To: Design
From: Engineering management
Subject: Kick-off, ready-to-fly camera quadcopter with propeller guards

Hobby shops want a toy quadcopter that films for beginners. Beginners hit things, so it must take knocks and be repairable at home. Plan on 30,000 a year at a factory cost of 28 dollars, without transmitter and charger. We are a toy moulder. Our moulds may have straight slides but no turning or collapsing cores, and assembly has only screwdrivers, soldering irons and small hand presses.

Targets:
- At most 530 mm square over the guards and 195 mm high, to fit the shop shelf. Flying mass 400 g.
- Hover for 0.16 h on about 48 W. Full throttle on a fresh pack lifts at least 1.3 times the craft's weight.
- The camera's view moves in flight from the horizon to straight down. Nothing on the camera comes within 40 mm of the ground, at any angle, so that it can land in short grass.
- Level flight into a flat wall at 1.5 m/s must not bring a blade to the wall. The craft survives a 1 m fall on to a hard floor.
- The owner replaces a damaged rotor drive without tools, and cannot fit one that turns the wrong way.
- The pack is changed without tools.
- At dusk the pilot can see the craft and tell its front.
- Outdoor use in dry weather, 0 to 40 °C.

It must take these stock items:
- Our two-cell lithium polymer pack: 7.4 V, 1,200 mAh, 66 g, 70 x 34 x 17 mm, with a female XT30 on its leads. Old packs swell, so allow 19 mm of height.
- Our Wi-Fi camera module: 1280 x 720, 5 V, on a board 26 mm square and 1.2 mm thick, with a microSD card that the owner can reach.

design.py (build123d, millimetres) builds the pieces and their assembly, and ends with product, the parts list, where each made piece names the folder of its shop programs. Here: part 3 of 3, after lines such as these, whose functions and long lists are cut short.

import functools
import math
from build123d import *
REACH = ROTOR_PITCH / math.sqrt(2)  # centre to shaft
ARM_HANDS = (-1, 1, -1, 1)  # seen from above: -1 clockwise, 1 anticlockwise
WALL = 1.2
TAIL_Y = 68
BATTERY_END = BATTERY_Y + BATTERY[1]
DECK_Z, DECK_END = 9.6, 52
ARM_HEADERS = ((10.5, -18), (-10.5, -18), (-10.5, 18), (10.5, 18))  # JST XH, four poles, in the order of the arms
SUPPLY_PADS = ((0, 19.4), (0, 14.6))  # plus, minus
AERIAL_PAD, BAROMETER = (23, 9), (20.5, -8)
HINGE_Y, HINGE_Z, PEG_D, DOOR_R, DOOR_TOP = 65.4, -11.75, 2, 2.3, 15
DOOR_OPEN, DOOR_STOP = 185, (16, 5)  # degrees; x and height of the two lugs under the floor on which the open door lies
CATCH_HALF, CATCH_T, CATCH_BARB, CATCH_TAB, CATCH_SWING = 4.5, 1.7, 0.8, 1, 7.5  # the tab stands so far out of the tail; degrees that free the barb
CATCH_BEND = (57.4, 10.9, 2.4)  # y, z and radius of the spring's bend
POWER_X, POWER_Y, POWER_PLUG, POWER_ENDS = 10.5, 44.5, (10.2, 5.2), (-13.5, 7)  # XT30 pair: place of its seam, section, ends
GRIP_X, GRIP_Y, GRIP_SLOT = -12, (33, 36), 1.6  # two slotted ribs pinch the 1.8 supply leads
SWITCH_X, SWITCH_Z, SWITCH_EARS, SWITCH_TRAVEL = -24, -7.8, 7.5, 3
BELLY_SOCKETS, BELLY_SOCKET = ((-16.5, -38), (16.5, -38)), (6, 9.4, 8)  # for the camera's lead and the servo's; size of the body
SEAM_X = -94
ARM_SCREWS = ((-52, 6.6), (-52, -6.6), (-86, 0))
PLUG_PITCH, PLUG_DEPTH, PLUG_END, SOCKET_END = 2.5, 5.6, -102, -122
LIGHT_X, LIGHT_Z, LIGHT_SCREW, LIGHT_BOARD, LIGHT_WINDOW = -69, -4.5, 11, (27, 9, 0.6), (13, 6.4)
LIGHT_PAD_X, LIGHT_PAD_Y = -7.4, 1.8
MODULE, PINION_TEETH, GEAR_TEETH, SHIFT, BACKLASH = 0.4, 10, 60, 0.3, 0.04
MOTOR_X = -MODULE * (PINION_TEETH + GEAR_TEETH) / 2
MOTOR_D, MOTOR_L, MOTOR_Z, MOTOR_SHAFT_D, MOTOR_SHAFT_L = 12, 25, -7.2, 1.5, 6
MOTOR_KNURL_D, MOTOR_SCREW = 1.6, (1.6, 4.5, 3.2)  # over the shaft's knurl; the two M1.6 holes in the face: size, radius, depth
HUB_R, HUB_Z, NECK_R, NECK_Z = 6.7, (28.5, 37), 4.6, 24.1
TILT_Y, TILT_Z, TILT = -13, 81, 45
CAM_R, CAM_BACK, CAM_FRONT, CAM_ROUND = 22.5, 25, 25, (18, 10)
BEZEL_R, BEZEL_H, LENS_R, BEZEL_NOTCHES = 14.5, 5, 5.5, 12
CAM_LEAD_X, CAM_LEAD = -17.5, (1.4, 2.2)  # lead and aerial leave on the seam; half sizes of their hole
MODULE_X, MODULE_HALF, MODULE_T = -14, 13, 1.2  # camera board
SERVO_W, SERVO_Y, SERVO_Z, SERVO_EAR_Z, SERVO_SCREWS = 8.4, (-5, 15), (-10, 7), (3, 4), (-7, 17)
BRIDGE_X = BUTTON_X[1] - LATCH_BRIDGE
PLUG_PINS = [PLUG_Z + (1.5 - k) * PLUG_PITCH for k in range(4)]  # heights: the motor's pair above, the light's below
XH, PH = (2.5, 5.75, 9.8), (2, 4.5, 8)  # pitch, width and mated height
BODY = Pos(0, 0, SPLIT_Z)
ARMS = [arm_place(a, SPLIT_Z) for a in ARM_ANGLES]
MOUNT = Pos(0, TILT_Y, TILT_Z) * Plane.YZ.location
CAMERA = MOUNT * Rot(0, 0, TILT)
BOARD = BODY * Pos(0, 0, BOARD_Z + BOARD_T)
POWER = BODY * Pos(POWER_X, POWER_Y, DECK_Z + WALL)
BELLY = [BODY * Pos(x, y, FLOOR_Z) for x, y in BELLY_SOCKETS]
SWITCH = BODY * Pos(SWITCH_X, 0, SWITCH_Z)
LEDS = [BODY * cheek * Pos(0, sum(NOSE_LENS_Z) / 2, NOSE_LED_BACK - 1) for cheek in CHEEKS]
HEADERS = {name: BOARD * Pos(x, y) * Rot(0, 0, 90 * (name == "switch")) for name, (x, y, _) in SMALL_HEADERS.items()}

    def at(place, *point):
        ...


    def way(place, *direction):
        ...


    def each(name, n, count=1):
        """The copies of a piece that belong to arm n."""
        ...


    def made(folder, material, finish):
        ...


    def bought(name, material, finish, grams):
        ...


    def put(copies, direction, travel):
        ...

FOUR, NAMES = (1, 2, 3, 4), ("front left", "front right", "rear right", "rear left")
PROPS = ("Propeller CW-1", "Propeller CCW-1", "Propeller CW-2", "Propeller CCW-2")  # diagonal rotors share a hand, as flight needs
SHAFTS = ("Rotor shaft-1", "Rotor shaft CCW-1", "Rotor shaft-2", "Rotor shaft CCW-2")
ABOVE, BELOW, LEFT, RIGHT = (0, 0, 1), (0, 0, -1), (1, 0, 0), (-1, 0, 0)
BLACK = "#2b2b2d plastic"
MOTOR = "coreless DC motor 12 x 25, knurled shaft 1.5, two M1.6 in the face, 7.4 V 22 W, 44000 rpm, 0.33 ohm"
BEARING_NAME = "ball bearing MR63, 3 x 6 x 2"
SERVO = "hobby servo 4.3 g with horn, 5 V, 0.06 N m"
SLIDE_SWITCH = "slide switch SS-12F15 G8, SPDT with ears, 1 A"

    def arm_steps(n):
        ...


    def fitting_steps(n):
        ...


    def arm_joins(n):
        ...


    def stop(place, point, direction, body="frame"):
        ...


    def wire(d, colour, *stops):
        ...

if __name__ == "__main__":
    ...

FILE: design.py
    def arm_wires(n):
        """Motor pair and light pair: from the board's header to the socket, and from the plug on. All sockets are wired alike; the motor's tags give its sense."""
        arm, (x, y), hand, wires = ARMS[n - 1], ARM_HEADERS[n - 1], ARM_HANDS[n - 1], []
        sx, sy = math.copysign(1, x), math.copysign(1, y)
        plus, minus = ("red", "blue") if hand < 0 else ("white", "black")
        poles = [(1.3, plus, hand, 1), (1.3, minus, -hand, 1), (0.8, "red", 1, -1), (0.8, "black", -1, -1)]
        for k, ((d, colour, s, level), z) in enumerate(zip(poles, PLUG_PINS)):
            pin, t = x + (k - 1.5) * XH[0], s * PLUG_PITCH / 2
            wires.append(wire(d, colour, stop(BOARD, (pin, y, XH[2]), ABOVE), stop(BOARD, ((pin + sx * 21) / 2, y + sy * 2.2, XH[2] + 5.2), (sx, 0.4 * sy, 0)),
                              stop(arm, (35 + level - REACH, t, 22), (0.5, 0, -0.87)), stop(arm, (42.8 + level - REACH, t, 9.4 + z / 2), (0.55, 0, -0.83)), stop(arm, (SOCKET_END, 0, z), (1, 0, 0))))
            start = stop(arm, (PLUG_END, 0, z), (1, 0, 0))
            if level > 0:
                wires.append(wire(d, colour, start, stop(arm, (SEAM_X + 1, s * 1.9, 7.2), (1, 0.2 * s, 0.1)), stop(arm, (ARM_SCREWS[2][0], s * 3.1, 8), (1, 0, 0.1)), stop(arm, (BRIDGE_X, s * 2.5, 8.5), (1, 0, 0)),
                                  stop(arm, (-38, s * 1.5, 8), (1, 0, 0.1)), stop(arm, (-24, s * 1.5, 16.6), (1, 0, 0.8)), stop(arm, (MOTOR_X - 3.6, s * 1.5, MOTOR_Z + MOTOR_L + 1.1), (1, 0, 0))))
            else:
                wires.append(wire(d, colour, start, stop(arm, (SEAM_X + 1, s * 2, 0.6), (1, 0.25 * s, -0.1)), stop(arm, (ARM_SCREWS[2][0], s * 3.6, -0.6), (1, 0, -0.1)),
                                  stop(arm, (LIGHT_X + LIGHT_PAD_X - 3, s * 2.6, -1.1), (1, -0.2 * s, 0)), stop(arm, (LIGHT_X + LIGHT_PAD_X, s * LIGHT_PAD_Y, LIGHT_Z + LIGHT_BOARD[2]), BELOW)))
        return wires

    def body_wires(s, colour):
        """One pole each of the battery, the board's supply, the switch and the two nose lights."""
        x, power_z, (pad_x, pad_y), z = s * 2.5, POWER_PLUG[1] / 2, SUPPLY_PADS[s < 0], DECK_Z + WALL + 1.9 - 0.9 * s
        wires = [
            wire(1.8, colour, stop(BODY, (POWER_X + x + 1, BATTERY_END, -2), (0, 1, 0)), stop(BODY, (POWER_X + x + 0.5, BATTERY_END + 8, 5.7), ABOVE), stop(POWER, (x, POWER_ENDS[1], power_z), (0, -1, 0))),
            # 60 mm of slack lie on the deck between the plug and the grip, and let the mated pair come out through the door, to be parted by hand
            wire(1.8, colour, stop(POWER, (x, POWER_ENDS[0], power_z), (0, -1, 0)), stop(BODY, (4.7 + x / 2, 25.6 - 0.4 * s, z), RIGHT), stop(BODY, (-1, 32, z), (0, 1, 0)), stop(BODY, (-1, 43, z), (0, 1, 0)),
                 stop(BODY, (-6.5, 48.5, z), RIGHT), stop(BODY, (GRIP_X, 43, z), (0, -1, 0)), stop(BODY, (GRIP_X, GRIP_Y[0] - 0.5, z), (0, -1, 0)),
                 stop(BODY, (-9, 26.5, z + 5.5), (0.5, -0.4, 0.8)), stop(BOARD, (pad_x - 2.1, pad_y + 3.6, 7.8 - 1.9 * s), (0.55, -0.85, 0)), stop(BOARD, (pad_x, pad_y, 0), BELOW)),
            wire(0.8, "red", stop(SWITCH, (0, 1.5 + 1.5 * s, 8), ABOVE), stop(BODY, (-27.2, s, DECK_Z), ABOVE), stop(BOARD, (-27, s, PH[2]), ABOVE),
                 stop(BOARD, (-23.8, s, PH[2] + 3.2), LEFT), stop(HEADERS["switch"], (s, 0, PH[2]), BELOW))]
        for hand, led, name in zip((1, -1), LEDS, ("left eye", "right eye")):
            wires.append(wire(0.8, colour, stop(HEADERS[name], (s, 0, PH[2]), ABOVE), stop(HEADERS[name], (s, -4, PH[2] + 4), (0, -1, 0)),
                              stop(BODY, (hand * 14 + s, -43, 12), (-0.1 * hand, -0.45, -0.9)), stop(led, (1.2 * s, 0, -4), (0, 0, 1))))
        return wires

    def belly_wires(k, colour):
        """One core each from the board to the two sockets in the floor, and from the servo's plug down the mount's neck."""
        wires = [wire(0.7, colour, stop(HEADERS[name], (k * PH[0], 0, PH[2]), ABOVE), stop(HEADERS[name], (s + 1.4 * k, -5, PH[2] + 5), (0.3 * s, -1, 0)),
                      stop(BODY, (s * 10 + k, -38.5, 14), (0.25 * s, 0, -1)), stop(socket, (0, k * PH[0], BELLY_SOCKET[2]), BELOW)) for name, socket, s in zip(("camera", "servo"), BELLY, (-1, 1))]
        return [*wires, wire(0.7, colour, stop(BELLY[1], (0, k * PH[0], -4.3), BELOW), stop(BELLY[1], (-2.5, 4 + k, -9 + 0.8 * k), (-0.7, 0.7, 0)), stop(BODY, (8.5, -27, -20.3 + 0.75 * k), (-0.4, 1, 0.2)),
                             stop(MOUNT, (-2, 24.7 + 0.75 * k, 4.5), (1, 0, 0)), stop(MOUNT, (2.9 + 0.75 * k, 20, 4.6), (0, -1, 0.1)), stop(MOUNT, (2.9 + 0.75 * k, SERVO_Y[1], 5.9), (0, -1, 0.2)))]

    def camera_wires():
        """The lead, whose loop hangs free under the belly and opens as the camera tilts, and the Wi-Fi aerial."""
        # a knot inside the camera takes the lead's pull; it is not drawn
        front = MODULE_X - MODULE_T
        return [
            wire(1.6, "light grey", stop(BELLY[0], (0, 0, -4.3), BELOW), stop(BODY, (-20.5, -32, -23.5), (-0.3, 1, 0)), stop(BODY, (-17, -23, -22), (1, 0.1, 0.1)), stop(BODY, (-12, -30, -22), (0.1, -1, -0.3)),
                 stop(CAMERA, (-13, 26.3, -7), (-0.75, -0.2, 0.65), "camera"), stop(CAMERA, (CAM_LEAD_X, CAM_R - 1, -0.8), (-0.1, -1, 0.4), "camera"),
                 stop(CAMERA, (front, 10.5, -1), (0.6, -1, 0), "camera")),
            wire(0.8, "white", stop(CAMERA, (front, 10.5, 2), (-0.6, 1, 0), "camera"), stop(CAMERA, (CAM_LEAD_X, CAM_R - 0.5, 1.4), (0, 1, 0), "camera"),
                 stop(CAMERA, (-13.5, 26, 3.5), (1, 0.2, 0.5), "camera"), stop(CAMERA, (-5, 26.5, 7), (1, 0, 0.3), "camera"))]

    # Rails:  VBAT 7.4 V, 6.5 A in hover and 12.8 A at most: battery (its protection opens only on a short, over 30 A), 20 AWG pair, XT30, pads J1 of the flight board.
    #         VSW 7.4 V, 0.8 A at most: VBAT through the 1.1 A resettable fuse F1 and the slide switch (J9). Off, it drops the gates of all four MOSFETs, which stops the rotors.
    #         5 V, 0.75 A at most from the 2 A step-down converter U2, for camera and servo. 3.3 V, 50 mA from U1, for controller, motion sensor, barometer and radio.
    # Rotor motors, 2 A each in hover: MOSFETs Q1 to Q4 with freewheel diodes and shunts R21 to R24, headers J2 to J5, 22 AWG pairs through the arm connectors.
    #         The controller reads each shunt once a pulse and narrows the pulse to hold 3 A, in starting, in a throttle punch and when blocked (the bare winding would take 22 A).
    #         3 A at under a quarter of the pulse width for 0.5 s is a blocked rotor, and stops all four.
    # Arm lights, 12 mA each, 18 on a full pack: Q5, the same headers and connectors, 30 AWG pairs. Nose lights, 10 mA each: Q5, J10 and J11.
    # Tilt servo, 0.5 A at stall, with its own potentiometer: three cores from J7. Camera module, 0.25 A: three cores from J6. Each plugs into a socket in the belly.
    cables = [
        *(w for n in FOUR for w in arm_wires(n)), *body_wires(1, "red"), *body_wires(-1, "black"),
        *(w for k, colour in ((-1, "brown"), (0, "red"), (1, "white")) for w in belly_wires(k, colour)),
        *camera_wires(),
        wire(0.8, "white", stop(BOARD, (*AERIAL_PAD, 0), ABOVE), stop(BOARD, (AERIAL_PAD[0], AERIAL_PAD[1] - 6, 9), (0, -1, 0.3)), stop(BOARD, (AERIAL_PAD[0] - 3, AERIAL_PAD[1] - 24, 14), (-0.1, -1, 0.2))),  # aerial
    ]

    product = {
        "name": "Sky Watcher XL camera quadcopter",
        "yearly": 30000,
        "balances": True,
        "pieces": {
            "Bottom shell": made("bottom_shell", "ABS", BLACK),
            "Top shell": made("top_shell", "ABS", BLACK),
            "Battery cradle": made("battery_cradle", "ABS", BLACK),
            "Battery door": made("battery_door", "ABS", BLACK),
            "Nose lens": made("nose_lens", "PC", "#a9abae plastic"),
            "Arm bottom": made("arm_bottom", "ABS", BLACK),
            "Arm bottom CCW": made("arm_bottom_ccw", "ABS", BLACK),
            "Arm top": made("arm_top", "ABS", BLACK),
            "Arm latch": made("arm_latch", "acetal (POM)", "#38383a plastic"),
            "Arm lens": made("arm_lens", "PC", "clear"),
            "Light board": made("light_board", "FR4", "white"),
            "Flight board": made("flight_board", "FR4", "red"),
            "Drive carrier": made("drive_carrier", "PA6-GF30", "black plastic"),
            "Pinion": made("pinion", "brass C360", "brass"),
            "Main gear": made("main_gear", "acetal (POM)", "white plastic"),
            "Rotor shaft": made("rotor_shaft", "stainless steel 304", "stainless steel"),
            "Rotor shaft CCW": made("rotor_shaft_ccw", "stainless steel 304", "stainless steel"),
            "Shaft collar": made("shaft_collar", "acetal (POM)", "white plastic"),
            "Propeller CW": made("propeller_cw", "ABS", "white plastic"),
            "Propeller CCW": made("propeller_ccw", "ABS", "white plastic"),
            "Cap": made("cap", "ABS", "#4a4a4c plastic"),
            "Guard": made("guard", "PP", BLACK),
            "Skid": made("skid", "PA6", BLACK),
            "Camera mount": made("camera_mount", "ABS", BLACK),
            "Camera left": made("camera_left", "ABS", BLACK),
            "Camera right": made("camera_right", "ABS", BLACK),
            "Bezel": made("bezel", "ABS", "chrome"),
            "Motor can": {**bought(MOTOR, "steel, nickel plated", "nickel", 13.8), "threads": [
                {"male": False, "d": MOTOR_SCREW[0], "pitch": 0.35, "from": [0, s * MOTOR_SCREW[1], 0], "to": [0, s * MOTOR_SCREW[1], MOTOR_SCREW[2]]} for s in (1, -1)]},
            "Motor shaft": bought(MOTOR, "stainless steel", "steel", 0.4),
            "Bearing outer ring": bought(BEARING_NAME, "bearing steel", "steel", 0.14),
            "Bearing inner ring": bought(BEARING_NAME, "bearing steel", "steel", 0.08),
            "Servo case": bought(SERVO, "PA6", "#27459c plastic", 3.8),
            "Servo output": bought(SERVO, "acetal (POM)", "white plastic", 0.5),
            "Camera module": bought("Wi-Fi camera module 1280 x 720 with lens and microSD holder, 5 V 1.2 W", "FR4", "black plastic", 8),
            "Battery": bought("lithium polymer battery pack 2S 7.4 V 1200 mAh 25C, with pull tab, 30 A short-circuit protection board and its thermistor", "lithium polymer", "#2f62b5 plastic", 66),
            "Battery foam": bought("self-adhesive block of soft foam, 13 x 13 x 15", "foam", "black foam", 0.15),
            "Warning label": bought("self-adhesive label 28 x 15, printed: keep hands, hair and faces away until the rotors stand still", "PC", "yellow plastic", 0.1),
            "Power socket": bought("power socket XT30U-F, 2 poles, 15 A", "PA6", "yellow plastic", 0.9),
            "Power plug": bought("power plug XT30U-M, 2 poles, 15 A", "PA6", "yellow plastic", 0.9),
            "Arm plug": bought("connector plug, blind-mating, shrouded and polarised, 4 poles, pitch 2.5, 5 A", "PA6", "black plastic", 0.7),
            "Arm socket": bought("connector socket, blind-mating, polarised, 4 poles, pitch 2.5, 5 A", "PA6", "black plastic", 0.7),
            "Camera socket": bought("connector socket for a panel, snap-in, polarised, 3 poles, pitch 2, 2 A", "PA6", "black plastic", 0.4),
            "Camera plug": bought("connector plug with friction lock, polarised, 3 poles, pitch 2, 2 A", "PA6", "white plastic", 0.25),
            "Arm header": bought("connector JST XH, 4 poles, header with plug, 3 A", "PA6", "white plastic", 0.6),
            "Camera header": bought("connector JST PH, 3 poles, header with plug, 2 A", "PA6", "white plastic", 0.3),
            "Small header": bought("connector JST PH, 2 poles, header with plug, 2 A", "PA6", "white plastic", 0.2),
            "Switch body": bought(SLIDE_SWITCH, "zinc steel", "zinc steel", 1),
            "Switch lever": bought(SLIDE_SWITCH, "acetal (POM)", "black plastic", 0.1),
            "Barometer foam": bought("self-adhesive pad of open-cell foam, 5 x 5 x 3", "foam", "black foam", 0.01),
            "Nose LED": {"bought": "LED 3", "finish": "clear"},
            "Propeller screw": {"bought": "TAPPING 1.4x8"},
            "Motor screw": {"bought": "ISO7045 M1.6x4"},  # bought with a patch of thread locker
            "Carrier screw": {"bought": "TAPPING 1.7x6"},
            "Light screw": {"bought": "TAPPING 1.7x5"},
            "Arm screw": {"bought": "TAPPING 1.7x6"},
            "Guard screw": {"bought": "TAPPING 1.7x10"},
            "Skid screw": {"bought": "TAPPING 2x8"},
            "Skid outer screw": {"bought": "TAPPING 1.7x6"},
            "Body screw": {"bought": "TAPPING 2x8"},
            "Stub screw": {"bought": "TAPPING 1.7x14"},
            "Board screw": {"bought": "TAPPING 2x12"},
            "Switch screw": {"bought": "TAPPING 1.7x5"},
            "Servo screw": {"bought": "TAPPING 1.7x6"},
            "Camera screw": {"bought": "TAPPING 1.7x10"},
        },
        "bodies": {
            "frame": ["Bottom shell-1"],
            **{f"{name} rotor": [SHAFTS[n - 1], f"Main gear-{n}", f"Shaft collar-{n}", PROPS[n - 1], f"Propeller screw-{n}", f"Cap-{n}", *each("Bearing inner ring", n, 2)] for n, name in zip(FOUR, NAMES)},
            **{f"{name} motor": [f"Motor shaft-{n}", f"Pinion-{n}"] for n, name in zip(FOUR, NAMES)},
            "camera": ["Camera left-1", "Camera right-1", "Camera module-1", "Bezel-1", "Servo output-1", "Camera screw-1", "Camera screw-2"],
            "door": ["Battery door-1", "Battery foam-1", "Warning label-1"],
            "switch": ["Switch lever-1"],
        },
        "joins": [
            *(join for n in FOUR for join in arm_joins(n)),
            *([f"Nose LED-{n}", f"Nose lens-{n}", "glue"] for n in (1, 2)),
            *([copy, "Flight board-1", "solder"] for copy in each("Camera header", 1, 2) + each("Small header", 1, 3)),
            ["Battery foam-1", "Battery door-1", "glue"], ["Warning label-1", "Battery door-1", "glue"], ["Power plug-1", "Battery cradle-1", "rests"],
            ["Power plug-1", "Power socket-1", "press"], *([f"Camera plug-{n}", f"Camera socket-{n}", "press"] for n in (1, 2)),  # sprung contacts, parted by hand
            *([f"Camera socket-{n}", "Bottom shell-1", "snap"] for n in (1, 2)),
            ["Camera mount-1", "Bottom shell-1", "snap"], ["Barometer foam-1", "Flight board-1", "glue"],
        ],

        "joints": [
            # each rotor's axis points the way that it turns by the right hand
            *({"name": f"{name} rotor", "type": "hinge", "on": "frame", "moves": f"{name} rotor", "at": at(arm, 0, 0, 0), "axis": [0, 0, hand]} for hand, name, arm in zip(ARM_HANDS, NAMES, ARMS)),
            *({"name": f"{name} motor", "type": "hinge", "on": "frame", "moves": f"{name} motor", "at": at(arm, MOTOR_X, 0, 0), "axis": [0, 0, hand]} for hand, name, arm in zip(ARM_HANDS, NAMES, ARMS)),
            {"name": "camera tilt", "type": "hinge", "on": "frame", "moves": "camera", "at": at(MOUNT, 0, 0, 0), "axis": [1, 0, 0], "range": [-TILT, 90 - TILT]},
            {"name": "door", "type": "hinge", "on": "frame", "moves": "door", "at": at(BODY, 0, HINGE_Y, HINGE_Z), "axis": [-1, 0, 0], "range": [0, DOOR_OPEN], "after": {"door catch": CATCH_SWING},
             "holds_by": ["Battery door-1", "Top shell-1"]},
            {"name": "switch", "type": "slide", "on": "frame", "moves": "switch", "at": at(SWITCH, 0, 0, 0), "axis": [0, 1, 0], "range": [0, SWITCH_TRAVEL], "holds_by": ["Switch lever-1", "Switch body-1"]},
        ],
        "limbs": [{"name": "door catch", "of": "Battery door-1", "box": [[-CATCH_HALF - 0.3, CATCH_BEND[0], CATCH_BEND[1]], [CATCH_HALF + 0.3, TAIL_Y + 4, DOOR_TOP + 2]],
                   "at": at(BODY, 0, CATCH_BEND[0], CATCH_BEND[1] + CATCH_BEND[2] - CATCH_T / 2), "axis": [-1, 0, 0], "range": [0, CATCH_SWING]}],
        "couples": [{"follows": f"{name} motor", "drive": f"{name} rotor", "ratio": -GEAR_TEETH / PINION_TEETH, "between": [f"Pinion-{n}", f"Main gear-{n}"]} for n, name in zip(FOUR, NAMES)],
        "drives": [
            # 1.61 mN m an ampere over 0.15 A idle, through 6 to 1 at 90%: 2.3 A steady, 3 A at the limit. Hover asks 16.3 mN m at 4700 rpm on 5.4 V; 5800 rpm on 6.9 V lifts 1.64 N a rotor
            *({"joint": f"{name} rotor", "by": [f"Motor can-{n}", f"Motor shaft-{n}"], "rated": 0.0185, "peak": 0.0247, "speed": 34800, "brake": False} for n, name in zip(FOUR, NAMES)),
            {"joint": "camera tilt", "by": ["Servo case-1", "Servo output-1"], "rated": 0.02, "peak": 0.06, "speed": 600, "brake": False},
        ],
        "tools": [{"on": "Camera module-1", "at": at(CAMERA, -CAM_FRONT - BEZEL_H, 0, 0), "payload_kg": 0}],
        "cables": cables,
        "order": [
            *(step for n in FOUR for step in arm_steps(n)),
            *({"group": f"eye {n}", "steps": [{"put": [f"Nose lens-{n}"]}, put(f"Nose LED-{n}", way(LEDS[n - 1], 0, 0, -1), 8)]} for n in (1, 2)),
            {"group": "power pair", "steps": [{"put": ["Power plug-1"]}, put("Power socket-1", (0, 1, 0), 8)]},
            {"group": "padded door", "steps": [{"put": ["Battery door-1"]}, put("Battery foam-1", (0, -1, 0), 15), put("Warning label-1", (0, 1, 0), 15)]},
            {"group": "board", "steps": [{"put": ["Flight board-1"]}, put(each("Arm header", 1, 4) + each("Camera header", 1, 2) + each("Small header", 1, 3), ABOVE, 10),
                                         put("Barometer foam-1", ABOVE, 10)]},
            {"group": "lens", "steps": [{"put": ["Camera module-1"]}, put("Bezel-1", way(CAMERA, -1, 0, 0), 12)]},
            {"group": "camera", "steps": [
                {"put": ["Camera mount-1"]}, put(["Servo case-1", "Servo output-1"], LEFT, 25), put(each("Servo screw", 1, 2), LEFT, 15), put("Camera right-1", RIGHT, 25),
                put("@lens", LEFT, 30), put("Camera left-1", LEFT, 25), put(each("Camera screw", 1, 2), RIGHT, 30)]},
            {"put": ["Bottom shell-1"]},
            put(["Switch body-1", "Switch lever-1"], ABOVE, 30), put(each("Switch screw", 1, 2), ABOVE, 25), put(each("Arm socket", 1, 4), ABOVE, 15),
            put(each("Camera socket", 1, 2), BELOW, 12), put("@eye 1", ABOVE, 20), put("@eye 2", ABOVE, 20),
            put("Battery-1", ABOVE, 30),
            put("@padded door", ABOVE, 30), put("Battery cradle-1", ABOVE, 30), put("@board", ABOVE, 15), put(each("Board screw", 1, 4), ABOVE, 20), put("@power pair", ABOVE, 15),
            put("Top shell-1", ABOVE, 40), put(each("Body screw", 1, 4) + each("Stub screw", 1, 8), BELOW, 35),
            put("@camera", (0, -1, 0), 75), put(each("Camera plug", 1, 2), BELOW, 7),
            put("Skid-1", BELOW, 10), put("Skid-2", BELOW, 10), put(each("Skid screw", 1, 4) + each("Skid outer screw", 1, 4), BELOW, 12),
            *(step for n in FOUR for step in fitting_steps(n)),
        ],
        "show": [
            {"move": {"switch": SWITCH_TRAVEL}, "seconds": 0.3},
            {"light": True, "seconds": 0.3},
            {"move": {**{f"{name} rotor": 720 for name in NAMES}, "camera tilt": -TILT}, "seconds": 2, "steady": True},
            {"move": {**{f"{name} rotor": 2160 for name in NAMES}, "camera tilt": 90 - TILT}, "seconds": 2.5, "steady": True},
            {"move": {**{f"{name} rotor": 2880 for name in NAMES}, "camera tilt": 0}, "seconds": 1.5, "steady": True},
        ],
        "spec": {"size": [480, 480, 175], "grams": 400, "volts": 7.4, "watts": 48, "run_hours": 0.16, "loads": [
            {"on": PROPS[0], "newtons": 1.64, "way": list(ABOVE), "at": at(ARMS[0], 0, 0, HUB_Z[1])}, {"joint": f"{NAMES[0]} rotor", "newton_metres": 0.0247}]},  # at full power
    }
